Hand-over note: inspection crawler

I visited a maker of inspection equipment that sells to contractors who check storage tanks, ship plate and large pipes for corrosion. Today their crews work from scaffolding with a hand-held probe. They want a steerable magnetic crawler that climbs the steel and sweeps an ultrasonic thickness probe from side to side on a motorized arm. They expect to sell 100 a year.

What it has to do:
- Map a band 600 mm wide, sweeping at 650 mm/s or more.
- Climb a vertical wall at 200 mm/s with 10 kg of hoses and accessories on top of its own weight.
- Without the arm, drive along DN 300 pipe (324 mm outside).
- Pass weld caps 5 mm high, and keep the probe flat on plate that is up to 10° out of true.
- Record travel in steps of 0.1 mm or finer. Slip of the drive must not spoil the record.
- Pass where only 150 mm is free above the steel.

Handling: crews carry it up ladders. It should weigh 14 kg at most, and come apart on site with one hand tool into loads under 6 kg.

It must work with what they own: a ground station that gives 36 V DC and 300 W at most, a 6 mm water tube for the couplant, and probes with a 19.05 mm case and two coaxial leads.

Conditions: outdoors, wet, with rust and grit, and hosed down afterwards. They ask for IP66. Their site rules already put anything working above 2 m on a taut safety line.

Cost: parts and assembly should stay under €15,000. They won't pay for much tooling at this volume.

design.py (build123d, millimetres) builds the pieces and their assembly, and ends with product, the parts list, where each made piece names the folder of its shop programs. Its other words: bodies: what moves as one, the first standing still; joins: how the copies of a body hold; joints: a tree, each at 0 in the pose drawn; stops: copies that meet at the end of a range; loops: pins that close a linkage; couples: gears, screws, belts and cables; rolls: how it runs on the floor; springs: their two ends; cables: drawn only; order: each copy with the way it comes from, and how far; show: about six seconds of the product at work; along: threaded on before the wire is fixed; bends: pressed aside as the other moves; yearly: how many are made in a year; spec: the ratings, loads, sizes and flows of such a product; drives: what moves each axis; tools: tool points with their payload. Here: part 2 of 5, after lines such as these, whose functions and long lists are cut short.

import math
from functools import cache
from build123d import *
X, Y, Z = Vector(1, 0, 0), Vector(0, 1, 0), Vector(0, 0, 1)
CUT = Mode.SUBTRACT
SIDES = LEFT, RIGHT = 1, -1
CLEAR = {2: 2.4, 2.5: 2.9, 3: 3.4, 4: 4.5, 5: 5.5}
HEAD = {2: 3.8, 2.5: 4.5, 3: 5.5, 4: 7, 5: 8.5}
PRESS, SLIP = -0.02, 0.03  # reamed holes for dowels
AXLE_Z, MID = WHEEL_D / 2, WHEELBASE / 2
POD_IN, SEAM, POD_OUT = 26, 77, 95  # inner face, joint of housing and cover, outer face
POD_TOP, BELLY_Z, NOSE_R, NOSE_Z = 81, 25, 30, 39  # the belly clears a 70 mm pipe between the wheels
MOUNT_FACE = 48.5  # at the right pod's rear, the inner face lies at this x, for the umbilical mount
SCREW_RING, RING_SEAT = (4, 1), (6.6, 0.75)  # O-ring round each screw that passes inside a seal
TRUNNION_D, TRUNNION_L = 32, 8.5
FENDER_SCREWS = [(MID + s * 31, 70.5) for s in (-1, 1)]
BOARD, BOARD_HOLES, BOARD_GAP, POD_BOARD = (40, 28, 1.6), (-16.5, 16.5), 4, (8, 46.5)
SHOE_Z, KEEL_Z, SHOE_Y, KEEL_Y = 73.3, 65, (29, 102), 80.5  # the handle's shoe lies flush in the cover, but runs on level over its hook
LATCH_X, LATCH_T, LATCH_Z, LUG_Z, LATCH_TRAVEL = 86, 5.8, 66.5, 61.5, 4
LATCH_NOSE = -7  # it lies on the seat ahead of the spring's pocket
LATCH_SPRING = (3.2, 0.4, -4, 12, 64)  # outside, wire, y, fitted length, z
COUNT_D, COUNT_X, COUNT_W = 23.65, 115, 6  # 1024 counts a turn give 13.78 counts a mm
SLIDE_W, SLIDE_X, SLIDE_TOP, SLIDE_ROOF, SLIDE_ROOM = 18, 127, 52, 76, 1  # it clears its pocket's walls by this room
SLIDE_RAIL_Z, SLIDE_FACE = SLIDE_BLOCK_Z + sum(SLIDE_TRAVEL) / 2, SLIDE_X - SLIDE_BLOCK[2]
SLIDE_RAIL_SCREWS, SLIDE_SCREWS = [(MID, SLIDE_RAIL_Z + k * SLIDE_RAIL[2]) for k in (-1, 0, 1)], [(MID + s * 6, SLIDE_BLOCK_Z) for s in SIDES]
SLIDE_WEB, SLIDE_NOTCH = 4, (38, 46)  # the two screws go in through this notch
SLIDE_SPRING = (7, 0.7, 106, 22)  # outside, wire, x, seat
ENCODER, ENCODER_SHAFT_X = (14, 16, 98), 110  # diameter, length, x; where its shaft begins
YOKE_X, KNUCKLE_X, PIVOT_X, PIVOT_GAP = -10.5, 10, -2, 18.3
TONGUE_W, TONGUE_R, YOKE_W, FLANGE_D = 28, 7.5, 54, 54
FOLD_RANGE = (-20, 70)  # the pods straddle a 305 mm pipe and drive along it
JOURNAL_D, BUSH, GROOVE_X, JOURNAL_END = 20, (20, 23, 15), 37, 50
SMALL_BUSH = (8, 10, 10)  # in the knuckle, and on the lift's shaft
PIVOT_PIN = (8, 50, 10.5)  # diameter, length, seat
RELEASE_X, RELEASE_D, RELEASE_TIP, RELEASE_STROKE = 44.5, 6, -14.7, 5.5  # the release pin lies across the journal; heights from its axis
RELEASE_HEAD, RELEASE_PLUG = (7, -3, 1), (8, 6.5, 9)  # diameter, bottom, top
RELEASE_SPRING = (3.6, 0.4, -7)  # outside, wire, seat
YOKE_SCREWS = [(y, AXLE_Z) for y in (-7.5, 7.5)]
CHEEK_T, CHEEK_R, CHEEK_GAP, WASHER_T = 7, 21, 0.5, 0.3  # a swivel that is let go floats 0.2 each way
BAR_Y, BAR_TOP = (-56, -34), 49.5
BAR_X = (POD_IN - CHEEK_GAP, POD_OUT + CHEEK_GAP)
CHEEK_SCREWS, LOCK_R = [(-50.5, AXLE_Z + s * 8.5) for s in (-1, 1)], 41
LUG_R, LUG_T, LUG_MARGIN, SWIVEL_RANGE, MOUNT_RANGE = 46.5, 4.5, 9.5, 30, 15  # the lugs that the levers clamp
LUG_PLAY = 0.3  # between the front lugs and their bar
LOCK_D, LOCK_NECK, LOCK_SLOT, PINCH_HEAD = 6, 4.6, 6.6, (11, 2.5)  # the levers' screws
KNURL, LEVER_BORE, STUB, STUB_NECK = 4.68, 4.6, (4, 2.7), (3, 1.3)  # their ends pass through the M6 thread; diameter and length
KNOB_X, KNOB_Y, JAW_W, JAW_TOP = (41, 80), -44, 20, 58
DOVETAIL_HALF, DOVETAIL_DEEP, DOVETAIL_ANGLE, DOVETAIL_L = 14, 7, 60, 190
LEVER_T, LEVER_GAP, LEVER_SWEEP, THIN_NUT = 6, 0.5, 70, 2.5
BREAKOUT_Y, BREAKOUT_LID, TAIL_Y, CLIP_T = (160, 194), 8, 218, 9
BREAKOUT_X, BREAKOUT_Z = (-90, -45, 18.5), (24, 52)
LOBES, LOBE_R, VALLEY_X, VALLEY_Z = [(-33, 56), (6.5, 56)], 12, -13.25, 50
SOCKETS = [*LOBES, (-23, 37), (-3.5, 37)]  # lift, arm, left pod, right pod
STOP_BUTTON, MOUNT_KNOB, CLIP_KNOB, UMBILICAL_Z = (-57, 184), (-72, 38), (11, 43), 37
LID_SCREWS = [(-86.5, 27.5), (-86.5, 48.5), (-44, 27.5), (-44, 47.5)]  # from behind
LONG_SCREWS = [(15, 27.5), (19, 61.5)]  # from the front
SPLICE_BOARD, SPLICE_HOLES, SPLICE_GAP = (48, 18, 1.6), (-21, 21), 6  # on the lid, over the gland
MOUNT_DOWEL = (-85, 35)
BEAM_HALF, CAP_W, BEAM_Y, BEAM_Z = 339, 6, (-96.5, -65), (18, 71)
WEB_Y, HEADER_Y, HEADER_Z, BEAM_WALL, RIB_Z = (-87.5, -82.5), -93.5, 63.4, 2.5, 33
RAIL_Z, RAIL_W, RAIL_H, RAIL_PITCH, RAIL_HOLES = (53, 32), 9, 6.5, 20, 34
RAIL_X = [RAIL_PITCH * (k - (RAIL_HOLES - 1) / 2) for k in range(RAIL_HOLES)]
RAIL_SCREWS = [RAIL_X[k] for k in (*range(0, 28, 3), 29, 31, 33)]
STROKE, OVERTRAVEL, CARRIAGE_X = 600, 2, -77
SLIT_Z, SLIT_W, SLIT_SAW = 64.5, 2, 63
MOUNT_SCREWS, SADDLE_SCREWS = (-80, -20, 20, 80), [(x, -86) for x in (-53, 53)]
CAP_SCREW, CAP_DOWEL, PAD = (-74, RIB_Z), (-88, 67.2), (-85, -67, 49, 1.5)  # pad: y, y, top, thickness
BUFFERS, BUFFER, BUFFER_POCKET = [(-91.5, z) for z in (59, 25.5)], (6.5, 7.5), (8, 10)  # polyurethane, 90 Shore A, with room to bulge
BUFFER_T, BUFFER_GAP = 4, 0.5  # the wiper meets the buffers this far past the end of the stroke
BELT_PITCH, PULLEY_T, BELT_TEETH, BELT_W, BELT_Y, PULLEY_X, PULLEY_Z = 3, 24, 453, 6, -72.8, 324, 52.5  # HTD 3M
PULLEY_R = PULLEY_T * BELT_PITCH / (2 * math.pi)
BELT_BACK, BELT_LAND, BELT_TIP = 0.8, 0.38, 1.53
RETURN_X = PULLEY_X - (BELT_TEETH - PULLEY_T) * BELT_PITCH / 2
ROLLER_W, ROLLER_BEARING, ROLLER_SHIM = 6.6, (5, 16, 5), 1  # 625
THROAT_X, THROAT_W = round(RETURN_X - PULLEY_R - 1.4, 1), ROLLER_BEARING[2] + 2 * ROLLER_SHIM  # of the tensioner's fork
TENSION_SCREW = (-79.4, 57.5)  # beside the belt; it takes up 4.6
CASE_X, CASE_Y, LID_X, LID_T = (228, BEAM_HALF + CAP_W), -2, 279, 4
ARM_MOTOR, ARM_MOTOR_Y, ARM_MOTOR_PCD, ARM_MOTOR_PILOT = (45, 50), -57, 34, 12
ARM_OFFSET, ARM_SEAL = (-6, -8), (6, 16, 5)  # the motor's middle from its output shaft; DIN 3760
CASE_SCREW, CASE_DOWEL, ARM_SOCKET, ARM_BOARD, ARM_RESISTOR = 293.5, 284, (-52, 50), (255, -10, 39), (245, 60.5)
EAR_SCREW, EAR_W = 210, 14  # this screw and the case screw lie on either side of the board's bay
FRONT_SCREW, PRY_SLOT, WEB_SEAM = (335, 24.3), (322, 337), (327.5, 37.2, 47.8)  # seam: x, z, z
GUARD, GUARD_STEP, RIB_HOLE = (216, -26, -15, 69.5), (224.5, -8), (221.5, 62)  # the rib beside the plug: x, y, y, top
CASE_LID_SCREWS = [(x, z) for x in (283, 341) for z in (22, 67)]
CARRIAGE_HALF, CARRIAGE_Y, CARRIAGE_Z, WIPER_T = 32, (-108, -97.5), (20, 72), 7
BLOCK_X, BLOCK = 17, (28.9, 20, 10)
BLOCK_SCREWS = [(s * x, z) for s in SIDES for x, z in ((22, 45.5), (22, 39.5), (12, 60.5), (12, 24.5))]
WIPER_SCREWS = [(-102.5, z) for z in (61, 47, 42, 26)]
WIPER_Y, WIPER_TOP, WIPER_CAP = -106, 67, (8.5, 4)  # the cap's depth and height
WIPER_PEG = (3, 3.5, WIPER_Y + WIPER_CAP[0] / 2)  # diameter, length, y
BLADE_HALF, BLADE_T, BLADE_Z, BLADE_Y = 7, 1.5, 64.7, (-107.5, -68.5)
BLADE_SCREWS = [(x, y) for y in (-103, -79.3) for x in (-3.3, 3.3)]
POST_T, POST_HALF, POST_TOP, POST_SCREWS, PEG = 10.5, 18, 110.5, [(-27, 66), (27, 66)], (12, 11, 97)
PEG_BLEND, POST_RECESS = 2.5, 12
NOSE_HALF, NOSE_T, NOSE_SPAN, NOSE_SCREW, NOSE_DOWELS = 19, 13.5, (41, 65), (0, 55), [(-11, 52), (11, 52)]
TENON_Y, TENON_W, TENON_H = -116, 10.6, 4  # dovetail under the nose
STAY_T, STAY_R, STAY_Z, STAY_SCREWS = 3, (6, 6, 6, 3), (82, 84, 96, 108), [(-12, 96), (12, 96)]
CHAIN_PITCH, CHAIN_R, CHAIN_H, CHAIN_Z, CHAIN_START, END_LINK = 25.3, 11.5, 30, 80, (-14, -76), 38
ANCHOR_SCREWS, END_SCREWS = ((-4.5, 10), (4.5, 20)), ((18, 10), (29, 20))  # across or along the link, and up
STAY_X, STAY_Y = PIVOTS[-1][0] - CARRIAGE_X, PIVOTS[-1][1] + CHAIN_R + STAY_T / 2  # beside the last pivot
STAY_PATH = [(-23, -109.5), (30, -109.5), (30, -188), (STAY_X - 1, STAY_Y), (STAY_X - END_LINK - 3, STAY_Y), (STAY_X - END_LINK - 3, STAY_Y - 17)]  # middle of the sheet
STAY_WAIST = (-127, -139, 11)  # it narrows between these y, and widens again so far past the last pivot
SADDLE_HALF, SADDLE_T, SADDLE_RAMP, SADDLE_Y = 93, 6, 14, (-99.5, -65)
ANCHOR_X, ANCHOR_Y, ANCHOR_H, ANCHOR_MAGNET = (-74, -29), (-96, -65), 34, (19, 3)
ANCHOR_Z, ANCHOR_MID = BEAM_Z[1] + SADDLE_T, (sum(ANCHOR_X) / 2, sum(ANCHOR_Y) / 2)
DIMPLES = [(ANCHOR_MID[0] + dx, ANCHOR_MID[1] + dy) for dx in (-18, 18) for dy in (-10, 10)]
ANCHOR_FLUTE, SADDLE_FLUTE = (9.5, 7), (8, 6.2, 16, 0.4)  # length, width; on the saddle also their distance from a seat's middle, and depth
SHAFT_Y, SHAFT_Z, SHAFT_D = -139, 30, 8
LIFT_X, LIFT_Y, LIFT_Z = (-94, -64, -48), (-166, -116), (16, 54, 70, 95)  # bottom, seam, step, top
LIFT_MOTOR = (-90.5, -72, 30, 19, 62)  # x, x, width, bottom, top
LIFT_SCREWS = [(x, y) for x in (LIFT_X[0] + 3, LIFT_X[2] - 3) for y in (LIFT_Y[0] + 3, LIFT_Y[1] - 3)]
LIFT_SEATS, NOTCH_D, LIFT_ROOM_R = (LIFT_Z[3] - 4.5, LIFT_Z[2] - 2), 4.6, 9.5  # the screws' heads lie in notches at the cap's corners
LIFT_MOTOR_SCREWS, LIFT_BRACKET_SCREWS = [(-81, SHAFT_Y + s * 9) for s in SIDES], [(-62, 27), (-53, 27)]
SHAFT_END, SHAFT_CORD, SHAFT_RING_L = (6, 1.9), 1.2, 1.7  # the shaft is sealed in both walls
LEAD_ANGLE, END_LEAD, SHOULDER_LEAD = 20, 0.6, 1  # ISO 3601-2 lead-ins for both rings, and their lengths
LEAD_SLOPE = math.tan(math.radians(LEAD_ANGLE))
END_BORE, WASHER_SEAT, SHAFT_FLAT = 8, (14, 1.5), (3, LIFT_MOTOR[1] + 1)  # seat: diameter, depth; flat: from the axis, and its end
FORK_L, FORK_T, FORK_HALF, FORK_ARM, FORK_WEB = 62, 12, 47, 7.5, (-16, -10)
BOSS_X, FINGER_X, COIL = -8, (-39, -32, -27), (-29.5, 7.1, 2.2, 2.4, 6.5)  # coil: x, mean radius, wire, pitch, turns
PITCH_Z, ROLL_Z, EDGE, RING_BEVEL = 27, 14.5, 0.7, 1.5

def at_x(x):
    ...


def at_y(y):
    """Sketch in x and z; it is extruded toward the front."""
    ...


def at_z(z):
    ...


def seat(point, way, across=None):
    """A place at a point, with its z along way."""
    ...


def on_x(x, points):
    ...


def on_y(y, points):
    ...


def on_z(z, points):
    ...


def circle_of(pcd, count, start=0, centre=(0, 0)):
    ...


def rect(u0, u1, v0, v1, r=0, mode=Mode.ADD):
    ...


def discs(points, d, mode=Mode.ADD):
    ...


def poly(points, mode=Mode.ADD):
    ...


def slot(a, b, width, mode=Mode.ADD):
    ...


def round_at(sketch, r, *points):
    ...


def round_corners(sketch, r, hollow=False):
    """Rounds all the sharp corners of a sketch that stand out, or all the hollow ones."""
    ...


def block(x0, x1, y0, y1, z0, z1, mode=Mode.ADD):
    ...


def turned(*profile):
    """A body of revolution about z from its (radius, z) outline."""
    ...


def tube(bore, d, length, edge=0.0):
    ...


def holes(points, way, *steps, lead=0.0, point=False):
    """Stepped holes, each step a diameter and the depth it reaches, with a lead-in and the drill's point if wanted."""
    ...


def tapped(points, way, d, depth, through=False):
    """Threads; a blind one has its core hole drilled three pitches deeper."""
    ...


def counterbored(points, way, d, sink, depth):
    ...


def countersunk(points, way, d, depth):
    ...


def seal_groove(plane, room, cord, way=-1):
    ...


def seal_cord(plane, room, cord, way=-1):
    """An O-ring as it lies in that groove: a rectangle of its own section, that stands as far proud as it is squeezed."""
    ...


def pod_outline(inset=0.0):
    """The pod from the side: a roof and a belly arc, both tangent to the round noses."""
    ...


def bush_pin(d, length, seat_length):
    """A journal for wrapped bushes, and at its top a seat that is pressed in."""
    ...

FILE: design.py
def make_handle_latch():  # x = 0 in its middle
    pin_y, pin_z = FENDER_SCREWS[0]
    lug_y = LATCH_SPRING[2] + LATCH_SPRING[3]
    with BuildPart() as latch:
        with BuildSketch(at_x(0)) as outline:
            poly([(LATCH_NOSE, LATCH_Z + 0.1), (lug_y, LATCH_Z + 0.1), (lug_y, LUG_Z + 0.3), (lug_y + 3.7, LUG_Z + 0.3), (lug_y + 3.7, LATCH_Z + 0.1),
                  (SHOE_Y[0] - 0.3, LATCH_Z + 0.1), (SHOE_Y[0] - 0.3, 76.2), (SHOE_Y[0] + 3, 76.2), (SHOE_Y[0] + 3, 85), (LATCH_NOSE, 85)])
            add(pod_outline(0.2), mode=Mode.INTERSECT)
            discs([(lug_y - 1.15, LATCH_Z + 0.1), (SHOE_Y[0] + 0.5, 75.4)], 2.3, CUT)  # corner reliefs
            slot((pin_y + 0.2, pin_z), (pin_y + LATCH_TRAVEL - 0.2, pin_z), 4.4, CUT)
        extrude(amount=LATCH_T / 2, both=True)
    return latch.part


def make_latch_spring():
    return tube(LATCH_SPRING[0] - 2 * LATCH_SPRING[1], LATCH_SPRING[0], LATCH_SPRING[3])


def make_encoder_slide():  # on the right pod
    half, centre, low = SLIDE_W / 2, (MID, COUNT_D / 2), COUNT_D + 1.5
    lane, end = POD_OUT + 6, ENCODER[2] + ENCODER[1]  # the lead runs up the lane beside the cover
    with BuildPart() as slide:
        block(lane, SLIDE_FACE, MID - half, MID + half, low, SLIDE_TOP)
        with BuildSketch(at_x(lane)):
            discs([centre], 2 * half)
            rect(MID - half, MID + half, centre[1], COUNT_D + 2)
        extrude(amount=end - lane)
        holes([(lane, *centre)], X, (ENCODER[0] + 0.05, end - lane))
        block(POD_OUT + SLIDE_ROOM, lane, MID + 4, MID + half, SLIDE_NOTCH[1], SLIDE_TOP)  # this ledge comes down on the pin, so the block stays on its rail
        block(lane, SLIDE_FACE - SLIDE_WEB, MID - half, MID + half, *SLIDE_NOTCH, CUT)
        holes(on_x(SLIDE_FACE, SLIDE_SCREWS), -X, (CLEAR[2], SLIDE_WEB))
        holes([(SLIDE_SPRING[2], MID, SLIDE_TOP)], -Z, (SLIDE_SPRING[0] + 0.5, SLIDE_TOP - SLIDE_SPRING[3]))
        mirror(about=Plane.YZ, mode=Mode.REPLACE)
    return slide.part


def make_measuring_wheel():
    with BuildPart() as wheel:
        add(tube(0, COUNT_D, COUNT_W, 1))
        holes([(0, 0, COUNT_W)], -Z, (4.02, COUNT_W), lead=0.3)
        tapped([(COUNT_D / 2, 0, COUNT_W / 2)], -X, 3, COUNT_D / 2, through=True)
    return wheel.part


def make_slide_spring():
    return tube(SLIDE_SPRING[0] - 2 * SLIDE_SPRING[1], SLIDE_SPRING[0], SLIDE_ROOF - SLIDE_SPRING[3])


# ---------------------------------------------------------------- pod pivot
def make_pivot_yoke():
    with BuildPart() as yoke:
        with BuildSketch(at_x(-PIVOT_GAP)):
            rect(-YOKE_W / 2, YOKE_W / 2, AXLE_Z - CHEEK_R, AXLE_Z + CHEEK_R, 14)
        extrude(amount=PIVOT_GAP + YOKE_X)
        with BuildSketch(at_y(YOKE_W / 2)):
            discs([(PIVOT_X, AXLE_Z)], 14)
            rect(YOKE_X, PIVOT_X, AXLE_Z - 7, AXLE_Z + 7)
        extrude(amount=YOKE_W)
        block(YOKE_X, 10, -TONGUE_W / 2 - 0.1, TONGUE_W / 2 + 0.1, 0, POD_TOP, CUT)
        with BuildSketch(at_y(0)):  # the knuckle's flange lands on this bevel at the end of the fold
            with Locations(Pos(PIVOT_X, AXLE_Z) * Rot(0, 0, -FOLD_RANGE[1])):
                rect(KNUCKLE_X - PIVOT_X, PIVOT_GAP - PIVOT_X, -FLANGE_D / 2, 0)
        extrude(amount=YOKE_W / 2, both=True, mode=CUT)
        holes([(-PIVOT_GAP, 0, AXLE_Z)], X, (TRUNNION_D, 2))
        countersunk(on_x(YOKE_X, YOKE_SCREWS), -X, 5, 6)
        holes([(PIVOT_X, YOKE_W / 2, AXLE_Z)], -Y, (8 + PRESS, YOKE_W), lead=0.5)
    return yoke.part


def make_pivot_knuckle():  # z is the crawler's x, and x points up; the journal is in one piece with it
    r, flat, R = JOURNAL_D / 2 - 0.02, JOURNAL_D / 2 - 2.5, FLANGE_D / 2
    groove = (GROOVE_X - 2.65, GROOVE_X + 2.65)
    with BuildPart() as knuckle:
        add(turned((0, KNUCKLE_X), (R, KNUCKLE_X), (R, PIVOT_GAP), (r, PIVOT_GAP), (r, groove[0]), (flat, groove[0]), (flat, groove[1]), (r, groove[1]),
                   (r, JOURNAL_END - 0.5), (r - 0.5, JOURNAL_END), (0, JOURNAL_END)))
        block(-R, -CHEEK_R, -R, R, KNUCKLE_X, PIVOT_GAP, CUT)  # a flat underneath clears the right swivel's cheek in the fold
        with BuildSketch(at_y(TONGUE_W / 2)):
            discs([(0, PIVOT_X)], 2 * TONGUE_R)
            rect(-TONGUE_R, TONGUE_R, PIVOT_X, KNUCKLE_X)
        extrude(amount=TONGUE_W)
        holes([(0, TONGUE_W / 2, PIVOT_X)], -Y, (SMALL_BUSH[1], TONGUE_W), lead=0.5)
        for s in SIDES:  # flats, over which the bayonet screw passes at 90 degrees
            block(-r, r, s * flat, s * (r + 1), GROOVE_X, JOURNAL_END, CUT)
        top = JOURNAL_D / 2
        holes([(top, 0, RELEASE_X)], -X, (RELEASE_PLUG[0] + PRESS, top - RELEASE_PLUG[1]), (RELEASE_HEAD[0] + 0.2, top - RELEASE_HEAD[1]), (RELEASE_D, JOURNAL_D))
    return knuckle.part


def make_pivot_pin():
    return bush_pin(*PIVOT_PIN)


def make_release_pin():  # z = 0 on the journal's axis
    r, (head, low, top) = RELEASE_D / 2 - 0.02, RELEASE_HEAD
    with BuildPart() as pin:
        add(turned((0, RELEASE_TIP), (r - 0.3, RELEASE_TIP), (r, RELEASE_TIP + 0.3), (r, low), (head / 2, low), (head / 2, top), (0, top)))
        holes([(0, 0, top)], -Z, (RELEASE_SPRING[0] + 0.2, top - RELEASE_SPRING[2]), point=True)
    return pin.part


def make_release_spring():
    outside, wire, low = RELEASE_SPRING
    return tube(outside - 2 * wire, outside, RELEASE_PLUG[1] - low)


def make_release_plug():
    r, length = RELEASE_PLUG[0] / 2 + 0.005, RELEASE_PLUG[2] - RELEASE_PLUG[1]
    return turned((0, 0), (r - 0.3, 0), (r, 0.3), (r, length), (0, length))


# ---------------------------------------------------------------- swivels
def make_thrust_washer():
    return tube(TRUNNION_D + 0.2, 2 * CHEEK_R, WASHER_T)


def make_swivel_cheek():  # z = 0 on its inner face, x along the arm from the axle
    with BuildPart() as cheek:
        with BuildSketch() as outline:
            discs([(0, 0)], 2 * CHEEK_R)
            rect(0, -BAR_Y[0], -CHEEK_R, CHEEK_R)
            round_at(outline, 4, (-BAR_Y[0], CHEEK_R), (-BAR_Y[0], -CHEEK_R))
        extrude(amount=CHEEK_T)
        holes([(0, 0, 0)], Z, (TRUNNION_D, CHEEK_T), lead=0.5)
        counterbored([(-y, z - AXLE_Z, CHEEK_T) for y, z in CHEEK_SCREWS], -Z, 4, 4.2, CHEEK_T)
        tapped([(LOCK_R, 0, CHEEK_T)], -Z, LOCK_D, CHEEK_T, through=True)
    return cheek.part


def bar_ends(x0, x1, play=0.0):
    """Both ends of a swivel's bar: a heel for the cheek, and a step for the pod's lug. Without play, the lug lies on it when it is locked."""
    for x, way in ((x0, X), (x1, -X)):
        tapped(on_x(x, CHEEK_SCREWS), way, 4, 10.5)
        block(x, x + (CHEEK_GAP + LUG_T + play) * way.X, -LUG_R - 0.5, 0, 0, POD_TOP, CUT)


FLANK = DOVETAIL_DEEP / math.tan(math.radians(DOVETAIL_ANGLE))


def make_swivel_bar():  # x = 0 in its middle
    half, low, front = (BAR_X[1] - BAR_X[0]) / 2, AXLE_Z - DOVETAIL_HALF, BAR_Y[0] - DOVETAIL_DEEP + 1
    with BuildPart() as bar:
        with BuildSketch(at_x(0)):
            poly([(BAR_Y[1], AXLE_Z - CHEEK_R), (BAR_Y[1], BAR_TOP), (BAR_Y[0] + 2, BAR_TOP), (BAR_Y[0] + 2, BAR_TOP - 1), (BAR_Y[0], BAR_TOP - 1), (BAR_Y[0], low),
                  (front, low + FLANK * (DOVETAIL_DEEP - 1) / DOVETAIL_DEEP), (front, AXLE_Z - CHEEK_R)])
        extrude(amount=half, both=True)
        bar_ends(-half, half, LUG_PLAY)
        with BuildSketch(at_y(BAR_Y[1])):  # room for the pinch screw's head
            rect(-half - 5, CHEEK_GAP + LUG_T + PINCH_HEAD[1] + 1 - half, AXLE_Z - 6.5, AXLE_Z + 6.5, 3.1)
        extrude(amount=LUG_R + 0.5 + BAR_Y[1], mode=CUT)
        tapped([(x - sum(BAR_X) / 2, KNOB_Y, BAR_TOP) for x in KNOB_X], -Z, 6, 9)
        with BuildSketch(at_z(AXLE_Z - CHEEK_R)):  # lightening pocket
            rect(-14, 14, BAR_Y[0] + 3, BAR_Y[1] - 3, 5.2)
        extrude(amount=30, mode=CUT)
    return bar.part


def make_dovetail_jaw():  # x = 0 in its middle
    high, front = AXLE_Z + DOVETAIL_HALF, BAR_Y[0] - DOVETAIL_DEEP + 1
    slope = FLANK / DOVETAIL_DEEP
    with BuildPart() as jaw:
        with BuildSketch(at_x(0)) as outline:
            poly([(BAR_Y[1], BAR_TOP), (BAR_Y[1], JAW_TOP), (front + 3, JAW_TOP), (front, JAW_TOP - 3), (front, high - slope * (DOVETAIL_DEEP - 1)),
                  (BAR_Y[0] + 3, high + 3 * slope), (BAR_Y[1] - 6, high + 3 * slope), (BAR_Y[1] - 3, BAR_TOP)])
            round_corners(outline, 3.2, hollow=True)
        extrude(amount=JAW_W / 2, both=True)
        holes([(0, KNOB_Y, JAW_TOP)], -Z, (6.6, JAW_TOP - BAR_TOP))
    return jaw.part


def lock_lever(hand):  # z = 0 on the cheek, x along the arm from the axle
    def polar(r, a):
        return r * math.cos(math.radians(a)), hand * r * math.sin(math.radians(a))

    r = LOCK_R
    with BuildPart() as lever:
        with BuildSketch() as outline:
            discs([(0, 0)], 2 * (r + 1.5))
            discs([(0, 0)], 2 * (r - 3.5), CUT)
            poly([(0, 0), polar(70, 0), polar(70, LEVER_SWEEP / 2), polar(70, LEVER_SWEEP)], Mode.INTERSECT)
            band = outline.sketch
            discs([(r, 0)], 10)
            round_corners(outline, 3.2, hollow=True)
        extrude(amount=LEVER_T)
        with BuildSketch():  # thumb tab
            add(band)
            poly([(0, 0), polar(70, LEVER_SWEEP - 14), polar(70, LEVER_SWEEP + 1)], Mode.INTERSECT)
        extrude(amount=2 * LEVER_T + 1)
        holes([(r, 0, 0)], Z, (LEVER_BORE, LEVER_T), lead=0.2)
    return lever.part


def make_swivel_lever():  # laid down, it backs its screw out of the cheek, whose head pinches the slotted lug
    return lock_lever(1)


def make_mount_lever():  # laid down, it drives its screw in, whose tip presses on the lug
    return lock_lever(-1)


LEVER_SEAT = CHEEK_T + LEVER_GAP
LEVER_TOP = LEVER_SEAT + LEVER_T
LOCK_RELIEF, PINCH_RELIEF = (-CHEEK_GAP, 1), (-CHEEK_GAP - LUG_T, -2)


def lever_screw(relief, *foot):
    """An M6 screw with a knurl for its lever and an M4 end for the nut; z = 0 on the cheek's inner face."""
    r, neck, knurl, stub, waist = LOCK_D / 2, LOCK_NECK / 2, KNURL / 2, STUB[0] / 2, STUB_NECK[0] / 2
    crest, end = LEVER_TOP - STUB_NECK[1], LEVER_TOP + STUB[1]
    with BuildPart() as screw:
        add(turned(*foot, (neck, relief[0]), (neck, relief[1]), (r, relief[1]), (r, LEVER_SEAT), (knurl, LEVER_SEAT), (knurl, crest - knurl + stub), (stub, crest),
                   (waist, crest), (waist, LEVER_TOP), (stub, LEVER_TOP), (stub, end - 0.4), (stub - 0.4, end), (0, end)))
    return screw.part


def make_lock_screw():
    return lever_screw(LOCK_RELIEF, (0, LOCK_RELIEF[0]))


def make_pinch_screw():
    r, face = PINCH_HEAD[0] / 2, PINCH_RELIEF[0]
    return lever_screw(PINCH_RELIEF, (0, face - PINCH_HEAD[1]), (r, face - PINCH_HEAD[1]), (r, face))


# ---------------------------------------------------------------- breakout
MOUNT_X = (MOUNT_FACE - CHEEK_GAP, BAR_X[1])


def make_umbilical_bar():  # drawn like a swivel's bar, and turned to face the rear
    with BuildPart() as bar:
        with BuildSketch(at_y(5 - LOCK_R)) as outline:
            rect(*MOUNT_X, AXLE_Z - CHEEK_R, AXLE_Z + CHEEK_R)
            poly([(MOUNT_X[0] - 1, 52), (MOUNT_X[1] - 16, 52), (MOUNT_X[1] - 8, 58), (MOUNT_X[0] - 1, 58)], CUT)
            round_corners(outline, 5.2, hollow=True)
        extrude(amount=5 - LOCK_R - BAR_Y[0])
        bar_ends(*MOUNT_X)
        tapped([(-MOUNT_KNOB[0], BAR_Y[0], MOUNT_KNOB[1])], Y, 5, 12)
        holes([(-MOUNT_DOWEL[0], BAR_Y[0], MOUNT_DOWEL[1])], Y, (4 + PRESS, 7), point=True)
    return bar.part


def breakout_outline(inset=0.0):
    with BuildSketch() as outline:
        rect(BREAKOUT_X[0] + inset, BREAKOUT_X[1] + 5, BREAKOUT_Z[0] + inset, BREAKOUT_Z[1] - 1.7 * inset)
        rect(BREAKOUT_X[1] + inset, BREAKOUT_X[2] - inset, BREAKOUT_Z[0] + inset, VALLEY_Z - inset)
        for x, z in LOBES:
            slot((x, 42), (x, z), 2 * (LOBE_R - inset))
        if not inset:
            x, z = LONG_SCREWS[1]  # an ear for the upper screw
            poly([(LOBES[1][0], 48), (BREAKOUT_X[2], 48), (x + 3.5, z - 4), (x + 3.5, z + 3.5), (LOBES[1][0], z + 3.5)])
            round_corners(outline, 3.2, hollow=True)
            round_corners(outline, 3)
    return outline.sketch


@cache
def breakout_room():
    with BuildSketch() as room:
        add(breakout_outline(3))
        rect(BREAKOUT_X[0], MOUNT_KNOB[0] + 6.5, 0, POD_TOP, mode=CUT)
        discs([*LID_SCREWS[2:], LONG_SCREWS[0]], 9, CUT)
        round_corners(room, 3.2, hollow=True)
        round_corners(room, 5.2)
    return room.sketch


def make_breakout_cord():
    return seal_cord(at_y(BREAKOUT_Y[1]), breakout_room(), 1, 1)


def make_breakout_body():
    front, back = BREAKOUT_Y
    with BuildPart() as body:
        with BuildSketch(at_y(back)):
            add(breakout_outline())
        extrude(amount=back - front)
        with BuildSketch(at_y(front + 17)):  # the bridge that the tube and the probe's leads lie on
            rect(LOBES[0][0], LOBES[1][0], VALLEY_Z - 1, LOBES[0][1])
            rect(LOBES[0][0] + LOBE_R, LOBES[1][0] - LOBE_R, LOBES[0][1] - 3.2, POD_TOP, 3.2, CUT)
        extrude(amount=6)
        with BuildSketch(at_y(back)):
            add(breakout_room())
        extrude(amount=back - front - 6, mode=CUT)
        seal_groove(at_y(back), breakout_room(), 1, 1)
        tapped(on_y(front, SOCKETS), Y, 12, 6, through=True)
        tapped([(*STOP_BUTTON, BREAKOUT_Z[1])], -Z, 12, 7, through=True)
        tapped(on_y(back, LID_SCREWS), -Y, 3, 9)
        holes(on_y(back, LONG_SCREWS), -Y, (CLEAR[3], back - front))
        holes(on_y(front, [MOUNT_KNOB]), Y, (CLEAR[5], back - front))
        holes(on_y(front, [MOUNT_DOWEL]), Y, (4 + SLIP, 6))
    return body.part


def make_breakout_lid():
    front, back = BREAKOUT_Y[1], BREAKOUT_Y[1] + BREAKOUT_LID
    with BuildPart() as lid:
        with BuildSketch(at_y(back)):
            add(breakout_outline())
        extrude(amount=BREAKOUT_LID)
        with BuildSketch(at_y(TAIL_Y)):  # the cradle that the sleeve's clip closes
            rect(VALLEY_X - 19, VALLEY_X - 13, 33, 55, 2)
            rect(VALLEY_X + 13, BREAKOUT_X[2], 33, 55, 4)
        extrude(amount=TAIL_Y - back)
        countersunk(on_y(back, LID_SCREWS), -Y, 3, BREAKOUT_LID)
        tapped(on_y(back, LONG_SCREWS), -Y, 3, BREAKOUT_LID, through=True)
        tapped([(VALLEY_X + u, front, UMBILICAL_Z) for u in SPLICE_HOLES], Y, 2.5, 5.1)
        holes(on_y(back, [MOUNT_KNOB]), -Y, (CLEAR[5], BREAKOUT_LID))
        tapped([(VALLEY_X, back, UMBILICAL_Z)], -Y, 16, BREAKOUT_LID, through=True)
        tapped(on_y(TAIL_Y, [CLIP_KNOB]), -Y, 5, 12.5)
    return lid.part


def make_sleeve_clip():
    with BuildPart() as clip:
        with BuildSketch(at_y(TAIL_Y + CLIP_T)) as outline:
            discs([(VALLEY_X, 45)], 43)
            rect(VALLEY_X - 30, VALLEY_X + 30, 48, 70, mode=Mode.INTERSECT)
            rect(VALLEY_X + 17.5, CLIP_KNOB[0] + 5.5, CLIP_KNOB[1] - 5.5, 57, 2)
            discs([(VALLEY_X, 45)], 35, CUT)
            round_at(outline, 3.2, (VALLEY_X + 17.8, 57))
        extrude(amount=CLIP_T)
        holes(on_y(TAIL_Y, [CLIP_KNOB]), Y, (CLEAR[5], CLIP_T))
    return clip.part


# ---------------------------------------------------------------- raster arm
def beam_section(stock=0.0):
    """The extrusion; stock is what the mill takes off the rails' seat, and off the back, where the motor case seals."""
    (front, back), (low, top) = BEAM_Y, BEAM_Z
    with BuildSketch() as section:
        poly([(back + stock, low), (back + stock, top), (-75.6, top), (-76, top - 0.25), (-76.4, top), (front, top), (front, top - BEAM_WALL), (HEADER_Y, top - BEAM_WALL),
              (HEADER_Y, HEADER_Z), (WEB_Y[0] - stock, HEADER_Z), (WEB_Y[0] - stock, low + 3), (front, low + 3), (front, low)])
        round_at(section, 1.2, (front, top), (front, top - BEAM_WALL), (front, low), (front, low + 3))
        rect(WEB_Y[1], back - BEAM_WALL, RIB_Z + 4, top - BEAM_WALL, 0.5, CUT)  # the belt's tunnel
        rect(WEB_Y[1], back - BEAM_WALL, low + BEAM_WALL, RIB_Z - 4, 1, CUT)
    return section.sketch


def make_beam():
    with BuildPart() as beam:
        with BuildSketch(at_x(0)):
            add(beam_section())
        extrude(amount=BEAM_HALF, both=True)
        with BuildSketch(at_z(SLIT_Z)):  # the slit that the carriage's blade runs in
            with Locations((0, WEB_Y[1] + 1 - SLIT_SAW / 2)):
                SlotCenterToCenter(STROKE + 2 * OVERTRAVEL, SLIT_SAW)
        extrude(amount=SLIT_W, mode=CUT)
        tapped([(x, WEB_Y[0], RAIL_Z[0]) for x in RAIL_SCREWS], Y, 3, WEB_Y[1] - WEB_Y[0], through=True)
        tapped([(x, WEB_Y[0], RAIL_Z[1]) for x in RAIL_SCREWS], Y, 3, 6)
        tapped([(x, BEAM_Y[1], RIB_Z) for x in (*MOUNT_SCREWS, CASE_SCREW, EAR_SCREW)], -Y, 4, 9)
        holes([(CASE_DOWEL, BEAM_Y[1], RIB_Z)], -Y, (4 + PRESS, 7), point=True)
        holes([(PULLEY_X, BEAM_Y[1], PULLEY_Z)], -Y, (10, BEAM_WALL))
        counterbored(on_y(WEB_Y[0], [FRONT_SCREW]), Y, 3, 2, BEAM_Y[1] - WEB_Y[0])
        holes([(-FRONT_SCREW[0], WEB_Y[0], FRONT_SCREW[1])], Y, (HEAD[3] + 0.5, 2), (3, WEB_Y[1] - WEB_Y[0]))
        with BuildSketch(at_y(WEB_Y[0])):
            slot(*[(WEB_SEAM[0], z) for z in WEB_SEAM[1:]], 1)
        extrude(amount=-0.2, mode=CUT)
        tapped(on_z(BEAM_Z[1], SADDLE_SCREWS), -Z, 3, 6)
        holes([(CARRIAGE_X, BLADE_SCREWS[2][1], BEAM_Z[1])], -Z, (13, 5))  # reaches the belt clamp's screws
        for s in SIDES:
            tapped([(s * BEAM_HALF, *CAP_SCREW)], -s * X, 4, 9)
            holes([(s * BEAM_HALF, *CAP_DOWEL)], -s * X, (3 + PRESS, 6), point=True)
    return beam.part


def end_cap(side):  # x = 0 on the beam's end
    with BuildPart() as cap:
        with BuildSketch(at_x(0)) as outline:
            rect(*BEAM_Y, *BEAM_Z)
            round_at(outline, 1.2, (BEAM_Y[0], BEAM_Z[0]), (BEAM_Y[0], BEAM_Z[1]))
            rect(BEAM_Y[0] - 5, WEB_Y[0], 36.5, 48.5, 2.1, CUT)
        extrude(amount=CAP_W)
        for z, s in zip(BEAM_Z, (1, -1)):
            with BuildSketch(at_y(BEAM_Y[1])):
                poly([(CAP_W - 1, z), (CAP_W, z), (CAP_W, z + s)])
            extrude(amount=BEAM_Y[1] - BEAM_Y[0], mode=CUT)
        with BuildSketch(at_x(0)):  # the wiper runs into this recess past the end of the stroke
            rect(BEAM_Y[0] - 5, WEB_Y[0], BEAM_Z[0] + 2.5, HEADER_Z + 0.6, 2.1)
        extrude(amount=OVERTRAVEL, mode=CUT)
        with BuildSketch(at_x(0)):  # pockets for the buffers
            with Locations(*BUFFERS):
                RectangleRounded(*BUFFER_POCKET, 2.1)
        extrude(amount=BUFFER_GAP + BUFFER_T, mode=CUT)
        with BuildSketch(at_x(CAP_W)):
            rect(PAD[0], PAD[1], 0, PAD[2], 2.1)
        extrude(amount=-PAD[3], mode=CUT)
        countersunk([(CAP_W - PAD[3], *CAP_SCREW)], -X, 4, CAP_W)
        holes([(0, *CAP_DOWEL)], X, (3 + SLIP, 4))
        if side == RIGHT:  # the belt's tensioning screw
            countersunk([(CAP_W, *TENSION_SCREW)], -X, 3, CAP_W)
            mirror(about=Plane.YZ, mode=Mode.REPLACE)
        else:
            with BuildSketch(at_x(CAP_W)):  # notch to lift the pad by
                slot((PAD[1] - 7, PAD[2] + 2.5), (PAD[1] - 1.3, PAD[2] + 2.5), 2.6)
            extrude(amount=-PAD[3], mode=CUT)
    return cap.part


def make_drive_end_cap():
    return end_cap(LEFT)


def make_idler_end_cap():
    return end_cap(RIGHT)


def make_end_buffer():
    with BuildPart() as buffer:
        with BuildSketch():
            RectangleRounded(*BUFFER, 1)
        extrude(amount=BUFFER_T)
    return buffer.part


def make_end_pad():
    with BuildPart() as pad:
        with BuildSketch():
            RectangleRounded(PAD[1] - PAD[0] - 0.4, PAD[2] - BEAM_Z[0] - 0.4, 2.1)
        extrude(amount=PAD[3])
    return pad.part


def make_mounting_rail():
    face, neck = BAR_Y[0], BAR_Y[0] - DOVETAIL_DEEP
    with BuildPart() as rail:
        with BuildSketch(at_x(0)):
            edge = [(BEAM_Y[1], DOVETAIL_HALF), (neck, DOVETAIL_HALF), (neck, DOVETAIL_HALF - FLANK),
                    (face - 0.7, DOVETAIL_HALF - FLANK * 0.7 / DOVETAIL_DEEP), (face, DOVETAIL_HALF - FLANK * 0.7 / DOVETAIL_DEEP)]
            poly([(y, AXLE_Z + h) for y, h in edge] + [(y, AXLE_Z - h) for y, h in edge[::-1]])
        extrude(amount=DOVETAIL_L / 2, both=True)
        counterbored([(x, face, RIB_Z) for x in MOUNT_SCREWS], -Y, 4, 4.5, face - BEAM_Y[1])
    return rail.part


ARM_MOTOR_AT = (PULLEY_X + ARM_OFFSET[0], PULLEY_Z + ARM_OFFSET[1])
ARM_MOTOR_THREADS = circle_of(ARM_MOTOR_PCD, 3, math.degrees(math.atan2(ARM_OFFSET[1], ARM_OFFSET[0])), ARM_OFFSET)
ARM_MOTOR_SCREWS = [(PULLEY_X + u, PULLEY_Z + v) for u, v in ARM_MOTOR_THREADS]
ARM_BOARD_SCREWS = [(ARM_BOARD[0] + u, ARM_BOARD[2]) for u in BOARD_HOLES]


@cache
def motor_bay():
    (x, z), r = ARM_MOTOR_AT, ARM_MOTOR[0] / 2 + 0.5
    with BuildSketch() as room:
        with BuildLine():
            ThreePointArc((x, z - r), (x + r, z), (x, z + r))
            FilletPolyline((x, z + r), (287, z + r), (287, z - r), (x, z - r), radius=14.5)
        make_face()
    return room.sketch


@cache
def board_bay(way=0):  # with way, also the cables' passage to the motor
    with BuildSketch() as room:
        rect(CASE_X[0] + 5, 277, BEAM_Z[0] + 3.5, BEAM_Z[1] - 3.5, 7.2)
        if way:
            slot((265, 48.5), (291, 48.5), 15)
            round_corners(room, 4, hollow=True)
    return room.sketch


def make_lid_cord():
    return seal_cord(at_y(CASE_Y), motor_bay(), 1, 1)


def make_case_cord():
    return seal_cord(at_y(BEAM_Y[1]), board_bay(1), 1.5)

def make_motor_case():
    front = BEAM_Y[1]
    with BuildPart() as case:
        with BuildSketch(at_y(CASE_Y)) as outline:
            rect(*CASE_X, *BEAM_Z)
            round_at(outline, 2, *[(CASE_X[1], z) for z in BEAM_Z])
        extrude(amount=CASE_Y - front)
        with BuildSketch(at_y(GUARD[2])) as rib:  # guard rib beside the plug, and the step behind it
            rect(GUARD[0], CASE_X[0], BEAM_Z[0], GUARD[3])
            round_at(rib, 3, (GUARD[0], GUARD[3]))
        extrude(amount=GUARD[2] - GUARD[1])
        block(GUARD_STEP[0], CASE_X[0], GUARD[2], GUARD_STEP[1], BEAM_Z[0], GUARD[3])
        with BuildSketch(at_y(ARM_MOTOR_Y)):  # an ear for the third screw
            slot((EAR_SCREW, RIB_Z), (CASE_X[0], RIB_Z), EAR_W)
        extrude(amount=ARM_MOTOR_Y - front)
        holes([(EAR_SCREW, front, RIB_Z)], Y, (CLEAR[4], ARM_MOTOR_Y - front))
        with BuildSketch(at_y(CASE_Y)):
            add(motor_bay())
        extrude(amount=CASE_Y - ARM_MOTOR_Y, mode=CUT)
        with BuildSketch(at_y(ARM_BOARD[1])):  # the beam closes this bay
            add(board_bay())
        extrude(amount=ARM_BOARD[1] - front, mode=CUT)
        with BuildSketch(at_y(ARM_BOARD[1] - 8)):
            add(board_bay(1))
        extrude(amount=ARM_BOARD[1] - 8 - front, mode=CUT)
        seal_groove(at_y(CASE_Y), motor_bay(), 1, 1)
        seal_groove(at_y(front), board_bay(1), 1.5)
        with BuildSketch(at_y(front)):  # to prise it off the beam
            rect(*PRY_SLOT, BEAM_Z[1] - 2, BEAM_Z[1] + 5, 1.6)
        extrude(amount=-0.8, mode=CUT)
        holes(on_y(GUARD[2], [RIB_HOLE]), -Y, (5, GUARD[2] - GUARD[1]))
        holes([(PULLEY_X, front, PULLEY_Z)], Y, (ARM_SEAL[1], ARM_SEAL[2] + 0.5), (ARM_MOTOR_PILOT + 0.05, ARM_MOTOR_Y - front), lead=0.5)
        countersunk(on_y(front, ARM_MOTOR_SCREWS), Y, 3, ARM_MOTOR_Y - front)
        holes([(CASE_SCREW, front, RIB_Z)], Y, RING_SEAT, (CLEAR[4], ARM_MOTOR_Y - front))
        tapped(on_y(front, [FRONT_SCREW]), Y, 3, 11)
        holes([(CASE_DOWEL, front, RIB_Z)], Y, (4 + SLIP, 7), point=True)
        tapped(on_y(CASE_Y, ARM_BOARD_SCREWS), -Y, 2.5, CASE_Y - ARM_BOARD[1], through=True)
        tapped(on_y(CASE_Y, [ARM_RESISTOR]), -Y, 3, CASE_Y - ARM_BOARD[1], through=True)
        tapped(on_y(CASE_Y, CASE_LID_SCREWS), -Y, 3, 7)
        tapped([(CASE_X[0], *ARM_SOCKET)], X, 12, 5, through=True)
    return case.part


def make_motor_lid():
    with BuildPart() as lid:
        with BuildSketch(at_y(CASE_Y + LID_T)) as outline:
            rect(LID_X, CASE_X[1], *BEAM_Z, 4)
            discs(CASE_LID_SCREWS, 10)  # an ear round each screw
            round_corners(outline, 5.2, hollow=True)
        extrude(amount=LID_T)
        countersunk(on_y(CASE_Y + LID_T, CASE_LID_SCREWS), -Y, 3, LID_T)
    return lid.part


def make_belt_tensioner():
    back = THROAT_X - 2
    with BuildPart() as fork:
        with BuildSketch(at_y(BEAM_Y[1] - BEAM_WALL - 0.15)):
            rect(back, RETURN_X + 5, RIB_Z + 4.6, BEAM_Z[1] - BEAM_WALL - 0.6, 1)
        extrude(amount=BEAM_Y[1] - BEAM_WALL - WEB_Y[1] - 0.3)
        block(THROAT_X, 0, BELT_Y - THROAT_W / 2, BELT_Y + THROAT_W / 2, 0, POD_TOP, CUT)
        holes([(RETURN_X, WEB_Y[1], PULLEY_Z)], Y, (5 + PRESS, 15))
        with BuildSketch(at_y(WEB_Y[1])):  # clears the last rail screw
            slot((RAIL_X[0], RAIL_Z[0]), (RAIL_X[0] + 4.5, RAIL_Z[0]), 4.4)
        extrude(amount=-0.8, mode=CUT)
        tapped([(back, *TENSION_SCREW)], X, 3, 11)
    return fork.part


def make_return_roller():
    with BuildPart() as roller:
        add(tube(0, 2 * (PULLEY_R - BELT_TIP), ROLLER_W, 0.4))
        holes([(0, 0, ROLLER_W)], -Z, (ROLLER_BEARING[1] + PRESS / 2, (ROLLER_W + ROLLER_BEARING[2]) / 2), (13.5, ROLLER_W), lead=0.3)
    return roller.part


def make_carriage_plate():
    front, back = CARRIAGE_Y
    with BuildPart() as plate:
        with BuildSketch(at_y(back)):
            rect(-CARRIAGE_HALF, CARRIAGE_HALF, *CARRIAGE_Z, 2)
        extrude(amount=back - front)
        block(-BLADE_HALF - 0.1, BLADE_HALF + 0.1, front, back, BLADE_Z, CARRIAGE_Z[1], CUT)
        with BuildSketch(at_y(front + 5)):
            for s in SIDES:
                slot((s * BLOCK_SCREWS[0][0], BLOCK_SCREWS[0][1]), (s * BLOCK_SCREWS[1][0], BLOCK_SCREWS[1][1]), 6.4)
        extrude(amount=5, mode=CUT)
        counterbored(on_y(front, [p for p in BLOCK_SCREWS if abs(p[0]) < BLOCK_X]), Y, 3, 5, back - front)
        holes(on_y(front + 5, [p for p in BLOCK_SCREWS if abs(p[0]) > BLOCK_X]), Y, (CLEAR[3], back - front))
        tapped(on_y(front, [*POST_SCREWS, NOSE_SCREW]), Y, 4, back - front, through=True)
        holes(on_y(front, NOSE_DOWELS), Y, (3 + PRESS, back - front))
        tapped(on_z(BLADE_Z, BLADE_SCREWS[:2]), -Z, 3, 5.5)
        for s in SIDES:
            tapped(on_x(s * CARRIAGE_HALF, WIPER_SCREWS), -s * X, 2, 4)
    return plate.part


def make_wiper():  # x = 0 in its middle
    with BuildPart() as wiper:
        with BuildSketch(at_x(0)) as outline:
            poly([(WIPER_Y, 21.5), (WEB_Y[0] - 1.5, 21.5), (WEB_Y[0] - 1.5, 63), (-97, 63), (-97, WIPER_TOP), (WIPER_Y, WIPER_TOP)])
            for z in RAIL_Z:
                rect(WEB_Y[0] - RAIL_H - 1.2, WEB_Y[0] + 5, z - RAIL_W / 2 - 0.2, z + RAIL_W / 2 + 0.2, 1.6, CUT)
            round_at(outline, 1.6, (-97, 63))
        extrude(amount=WIPER_T / 2, both=True)
        holes(on_x(WIPER_T / 2, WIPER_SCREWS), -X, (CLEAR[2], WIPER_T))
        holes([(0, WIPER_PEG[2], WIPER_TOP)], -Z, (WIPER_PEG[0], WIPER_PEG[1] + 0.1), point=True)
    return wiper.part


def make_wiper_cap():  # z = 0 on the wiper's top
    depth, height = WIPER_CAP
    r, length = WIPER_PEG[0] / 2 + 0.045, WIPER_PEG[1]
    with BuildPart() as cap:
        block(-WIPER_T / 2, WIPER_T / 2, -depth / 2, depth / 2, 0, height)
        chamfer(cap.faces().sort_by(Axis.Z)[-1].edges(), EDGE)
        add(turned((0, -length), (r - 0.3, -length), (r, 0.3 - length), (r, 0), (0, 0)))
    return cap.part


def make_belt_blade():
    with BuildPart() as blade:
        with BuildSketch():
            rect(-BLADE_HALF, BLADE_HALF, *BLADE_Y, 1)
            discs(BLADE_SCREWS, CLEAR[3], CUT)
        extrude(amount=BLADE_T)
    return blade.part


def make_belt_clamp():  # it stands on the tunnel's floor until the blade's screws lift it
    with BuildPart() as clamp:
        block(-BLADE_HALF, BLADE_HALF, WEB_Y[1] + 0.4, BLADE_Y[1], BLADE_Z - 6.5, BLADE_Z)
        block(-BLADE_HALF, BLADE_HALF, WEB_Y[1] + 0.4, BELT_Y - BELT_W / 2 - 0.7, RIB_Z + 4.6, BLADE_Z)
        land = round(PULLEY_Z + PULLEY_R - BELT_LAND, 1)
        block(-BLADE_HALF, BLADE_HALF, BELT_Y - BELT_W / 2 - 0.2, BELT_Y + BELT_W / 2 + 0.2, land, BLADE_Z, CUT)
        with BuildSketch(at_z(land)):  # a pocket for each of the belt's teeth
            for k in range(-2, 3):
                x = (PULLEY_X - CARRIAGE_X + BELT_PITCH / 2) % BELT_PITCH + k * BELT_PITCH
                slot((x, BELT_Y - BELT_W / 2 + 0.6), (x, BELT_Y + BELT_W / 2 - 0.6), 2.1)
        extrude(amount=BELT_LAND - BELT_TIP - 0.05, mode=CUT)
        tapped(on_z(BLADE_Z, BLADE_SCREWS[2:]), -Z, 3, 6)
    return clamp.part


def make_chain_post():
    back, front = CARRIAGE_Y[0], CARRIAGE_Y[0] - POST_T
    with BuildPart() as post:
        with BuildSketch(at_y(back)) as outline:
            edge = [(33, 60), (33, 72), (POST_HALF, 87), (POST_HALF, POST_TOP)]
            poly(edge + [(-x, z) for x, z in edge[::-1]])
            round_at(outline, 12, (POST_HALF, 87), (-POST_HALF, 87))
            round_at(outline, 5, (33, 60), (-33, 60), (33, 72), (-33, 72))
            rect(-NOSE_HALF - 0.7, NOSE_HALF + 0.7, 30, NOSE_SPAN[1] + 0.7, 9.7, CUT)
        extrude(amount=POST_T)
        with Locations(seat((0, front, PEG[2]), -Y)):
            add(turned((0, 0), (PEG[0] / 2, 0), (PEG[0] / 2, PEG[1] - 0.5), (PEG[0] / 2 - 0.5, PEG[1]), (0, PEG[1])))
        fillet(post.edges().filter_by(GeomType.CIRCLE).filter_by(lambda e: (e.arc_center - (0, front, PEG[2])).length < 0.01), PEG_BLEND)
        with BuildSketch(at_y(back - 5)):
            for (x, z), out in zip(POST_SCREWS, (-1, 1)):
                slot((x, z), (x * 1.4, z - 3), POST_RECESS)
                slot((x, z), (x + out * POST_RECESS, z - POST_RECESS), POST_RECESS)  # it leaves the lower edge at 45 degrees
        extrude(amount=POST_T, mode=CUT)
        block(-40, 40, back - STAY_T, back, STAY_Z[1] - 0.2, STAY_Z[3] + 0.2, CUT)
        holes(on_y(back, POST_SCREWS), -Y, (CLEAR[4], 5))
        tapped(on_y(back - STAY_T, STAY_SCREWS), -Y, 3, 4.5)
    return post.part


def make_chain_stay():
    with BuildPart() as stay:
        with BuildSketch(at_z(STAY_Z[0])):
            with BuildLine():
                FilletPolyline(*STAY_PATH, radius=[r + STAY_T / 2 for r in STAY_R])
            trace(line_width=STAY_T)
        extrude(amount=STAY_Z[3] - STAY_Z[0])
        block(-40, 40, STAY_WAIST[0], CARRIAGE_Y[0] + 1, STAY_Z[0], STAY_Z[1], CUT)
        with BuildSketch(at_x(20)):  # the long run is narrow, and widens toward the post
            poly([(STAY_WAIST[0], STAY_Z[0]), (STAY_WAIST[0], STAY_Z[1]), (STAY_WAIST[1], STAY_Z[2]), (-240, STAY_Z[2]), (-240, STAY_Z[0])])
        extrude(amount=20, mode=CUT)
        block(STAY_X - STAY_WAIST[2], 20, -240, -180, STAY_Z[0], STAY_Z[2], CUT)
        holes(on_y(CARRIAGE_Y[0], STAY_SCREWS), -Y, (CLEAR[3], STAY_T))
        tapped([(STAY_X - dx, STAY_Y - STAY_T / 2, CHAIN_Z + dz) for dx, dz in END_SCREWS], Y, 5, STAY_T, through=True)
    return stay.part


def make_saddle():
    top = BEAM_Z[1] + SADDLE_T
    with BuildPart() as saddle:
        with BuildSketch(at_y(SADDLE_Y[1])):
            edge = [(SADDLE_HALF, BEAM_Z[1]), (SADDLE_HALF, BEAM_Z[1] + 0.8), (SADDLE_HALF - SADDLE_RAMP, top)]
            poly(edge + [(-x, z) for x, z in edge[::-1]])
        extrude(amount=SADDLE_Y[1] - BEAM_Y[0] + 0.5)
        with BuildSketch(at_z(BEAM_Z[1])):  # lightening pocket
            rect(-40, 45, -92, -70, 5.2)
        extrude(amount=SADDLE_T - 2.5, mode=CUT)
        holes([(x, y + 4, top) for x, y in SADDLE_SCREWS[1:]], -Z, (17, 0.5), (15, 1))
        countersunk(on_z(top - 1, SADDLE_SCREWS[1:]), -Z, 3, SADDLE_T)
        holes(on_z(top, SADDLE_SCREWS[:1]), -Z, (9, 1))
        countersunk(on_z(top - 1, SADDLE_SCREWS[:1]), -Z, 3, SADDLE_T)
        holes(on_z(top, DIMPLES), -Z, (3.2, 1.2))
        with BuildSketch(at_z(top)):  # flutes in the front edge mark the anchor's two seats
            length, width, spread, depth = SADDLE_FLUTE
            with Locations(*[(x + s * spread, BEAM_Y[0] - 1.5) for x in (ANCHOR_MID[0], SADDLE_SCREWS[1][0]) for s in SIDES]):
                SlotCenterToCenter(length, width)
        extrude(amount=-depth, mode=CUT)
    return saddle.part


def make_chain_anchor():
    (x0, x1), (front, back), top = ANCHOR_X, ANCHOR_Y, ANCHOR_Z + ANCHOR_H
    with BuildPart() as anchor:
        with BuildSketch(at_z(ANCHOR_Z)):
            rect(x0, x1, front, back, 1.5)
        extrude(amount=ANCHOR_H)
        chamfer(anchor.faces().sort_by(Axis.Z)[-1].edges(), EDGE)
        with BuildSketch(at_z(top)):  # a flute at each corner
            for x, s in zip(ANCHOR_X, SIDES):
                for y in ANCHOR_Y:
                    slot((x, y), (x + s * ANCHOR_FLUTE[0], y), ANCHOR_FLUTE[1])
        extrude(amount=-EDGE, mode=CUT)
        with BuildSketch(at_y(back - 2.5)):
            rect(x0 + 2.5, x1 - 5, ANCHOR_Z + 4.5, top - 4.5, 3.2)
        extrude(amount=back - front, mode=CUT)
        with BuildSketch(at_y(back)):
            rect(x0 + 6, x1 - 14, ANCHOR_Z + 7, top - 15, 3.2)
        extrude(amount=3, mode=CUT)
        with BuildSketch(at_x(x0)):
            rect(front + 10, back - 4, ANCHOR_Z + 7, top - 8, 3.2)
        extrude(amount=3, mode=CUT)
        for z, way in ((top, -Z), (ANCHOR_Z, Z)):  # a magnet in each face, so that it seats either way up
            holes([(*ANCHOR_MID, z)], way, (ANCHOR_MAGNET[0] + 0.1, ANCHOR_MAGNET[1]), (3.5, 4.5))
        with BuildSketch(at_z(ANCHOR_Z)):
            discs(DIMPLES, 3)
        extrude(amount=-1)
        tapped([(x1, CHAIN_START[1] - dy, CHAIN_Z + dz) for dy, dz in ANCHOR_SCREWS], -X, 5, 6, through=True)
    return anchor.part


# ---------------------------------------------------------------- lift and gimbal
def tenon_outline(play=0.0):
    half, top = TENON_W / 2 + play, NOSE_SPAN[0]
    neck = half - TENON_H / math.tan(math.radians(DOVETAIL_ANGLE))
    return [(TENON_Y - half, top - TENON_H), (TENON_Y + half, top - TENON_H), (TENON_Y + neck, top), (TENON_Y - neck, top)]


def make_holder_nose():
    back = CARRIAGE_Y[0]
    with BuildPart() as nose:
        with BuildSketch(at_y(back)) as outline:
            rect(-NOSE_HALF, NOSE_HALF, *NOSE_SPAN)
            round_at(outline, 9, (NOSE_HALF, NOSE_SPAN[1]), (-NOSE_HALF, NOSE_SPAN[1]))
        extrude(amount=NOSE_T)
        chamfer([e for e in nose.faces().sort_by(Axis.Y)[0].edges()], 1)
        with BuildSketch(at_x(0)):
            poly(tenon_outline())
            rect(TENON_Y - 4.9, TENON_Y + 4.9, 0, POD_TOP, mode=Mode.INTERSECT)
        extrude(amount=NOSE_HALF, both=True)
        counterbored(on_y(back - NOSE_T, [NOSE_SCREW]), Y, 4, 2.5, NOSE_T)
        holes(on_y(back, NOSE_DOWELS), -Y, (3 + SLIP, 6), point=True)
    return nose.part


def make_lift_bracket():
    back, top, low = CARRIAGE_Y[0] - 0.5, NOSE_SPAN[0] - 0.2, SHAFT_Z - 8
    inner = FORK_HALF - FORK_ARM - 0.3
    with BuildPart() as bracket:
        with BuildSketch(at_z(low)) as plan:
            poly([(LIFT_X[0] + 22, back), (LIFT_X[0] + 22, LIFT_Y[1]), (LIFT_X[2] + 4, LIFT_Y[1]), (LIFT_X[2] + 4, -127), (BOSS_X, -127), (BOSS_X, SHAFT_Y),
                  (inner, SHAFT_Y), (inner, -127), (26, -118), (26, back)])
            round_corners(plan, 3.2, hollow=True)
        extrude(amount=top - low)
        block(BOSS_X - 4, inner, SHAFT_Y - 1, -127, SHAFT_Z + 8, top, CUT)
        with Locations(seat((BOSS_X, SHAFT_Y, SHAFT_Z), X)):
            add(tube(0, 16, inner - BOSS_X))
        with BuildSketch(at_x(LIFT_X[0])):
            poly(tenon_outline(0.1))
        extrude(amount=140, mode=CUT)
        block(LIFT_X[0], -NOSE_HALF - 8, -130, back, top - TENON_H + 0.2, top, CUT)
        holes([(inner, SHAFT_Y, SHAFT_Z)], -X, (SMALL_BUSH[1], inner - BOSS_X), lead=0.3)
        holes([(0, TENON_Y, low)], Z, (5, top - low))
        countersunk(on_y(back, LIFT_BRACKET_SCREWS), -Y, 3, back - LIFT_Y[1])
    return bracket.part


@cache
def lift_room():
    with BuildSketch() as room:
        rect(LIFT_X[0] + 3, LIFT_X[2] - 3, LIFT_Y[0] + 3, LIFT_Y[1] - 3, LIFT_ROOM_R)
    return room.sketch


def make_lift_cord():
    return seal_cord(at_z(LIFT_Z[1]), lift_room(), 1)


def make_lift_case():
    (x0, _, x1), (front, back), (low, seam, _, _) = LIFT_X, LIFT_Y, LIFT_Z
    with BuildPart() as case:
        with BuildSketch(at_x(x0)) as outline:
            poly([(back, low), (back, seam), (front, seam), (front, low + 13), (front + 8, low + 8), (front + 8, low)])
            round_corners(outline, 7.2, hollow=True)
        extrude(amount=x1 - x0)
        with BuildSketch(at_z(SHAFT_Z + 7.5)):
            add(lift_room())
        extrude(amount=seam, mode=CUT)
        seal_groove(at_z(seam), lift_room(), 1)
        with BuildSketch(at_z(LIFT_MOTOR[3])):
            rect(LIFT_MOTOR[0] - 0.3, LIFT_MOTOR[1] + 0.3, SHAFT_Y - LIFT_MOTOR[2] / 2 - 0.3, SHAFT_Y + LIFT_MOTOR[2] / 2 + 0.3, 5.3)
        extrude(amount=seam, mode=CUT)
        holes([(x1, SHAFT_Y, SHAFT_Z)], -X, (SMALL_BUSH[1], SMALL_BUSH[2] + SHAFT_RING_L), (SHAFT_D + 0.5, x1 - LIFT_MOTOR[1]), lead=0.3)
        holes([(x0, SHAFT_Y, SHAFT_Z)], X, WASHER_SEAT, (END_BORE, 4))
        with Locations(seat((x0 + WASHER_SEAT[1], SHAFT_Y, SHAFT_Z), X)):  # lead-in for the end ring
            add(turned((0, 0), (END_BORE / 2 + END_LEAD * LEAD_SLOPE, 0), (END_BORE / 2, END_LEAD), (0, END_LEAD)), mode=CUT)
        tapped(on_z(seam, LIFT_SCREWS), -Z, 2, 7)
        countersunk(on_z(low, LIFT_MOTOR_SCREWS), Z, 3, 3)
        tapped(on_y(back, LIFT_BRACKET_SCREWS), -Y, 3, 7)
    return case.part
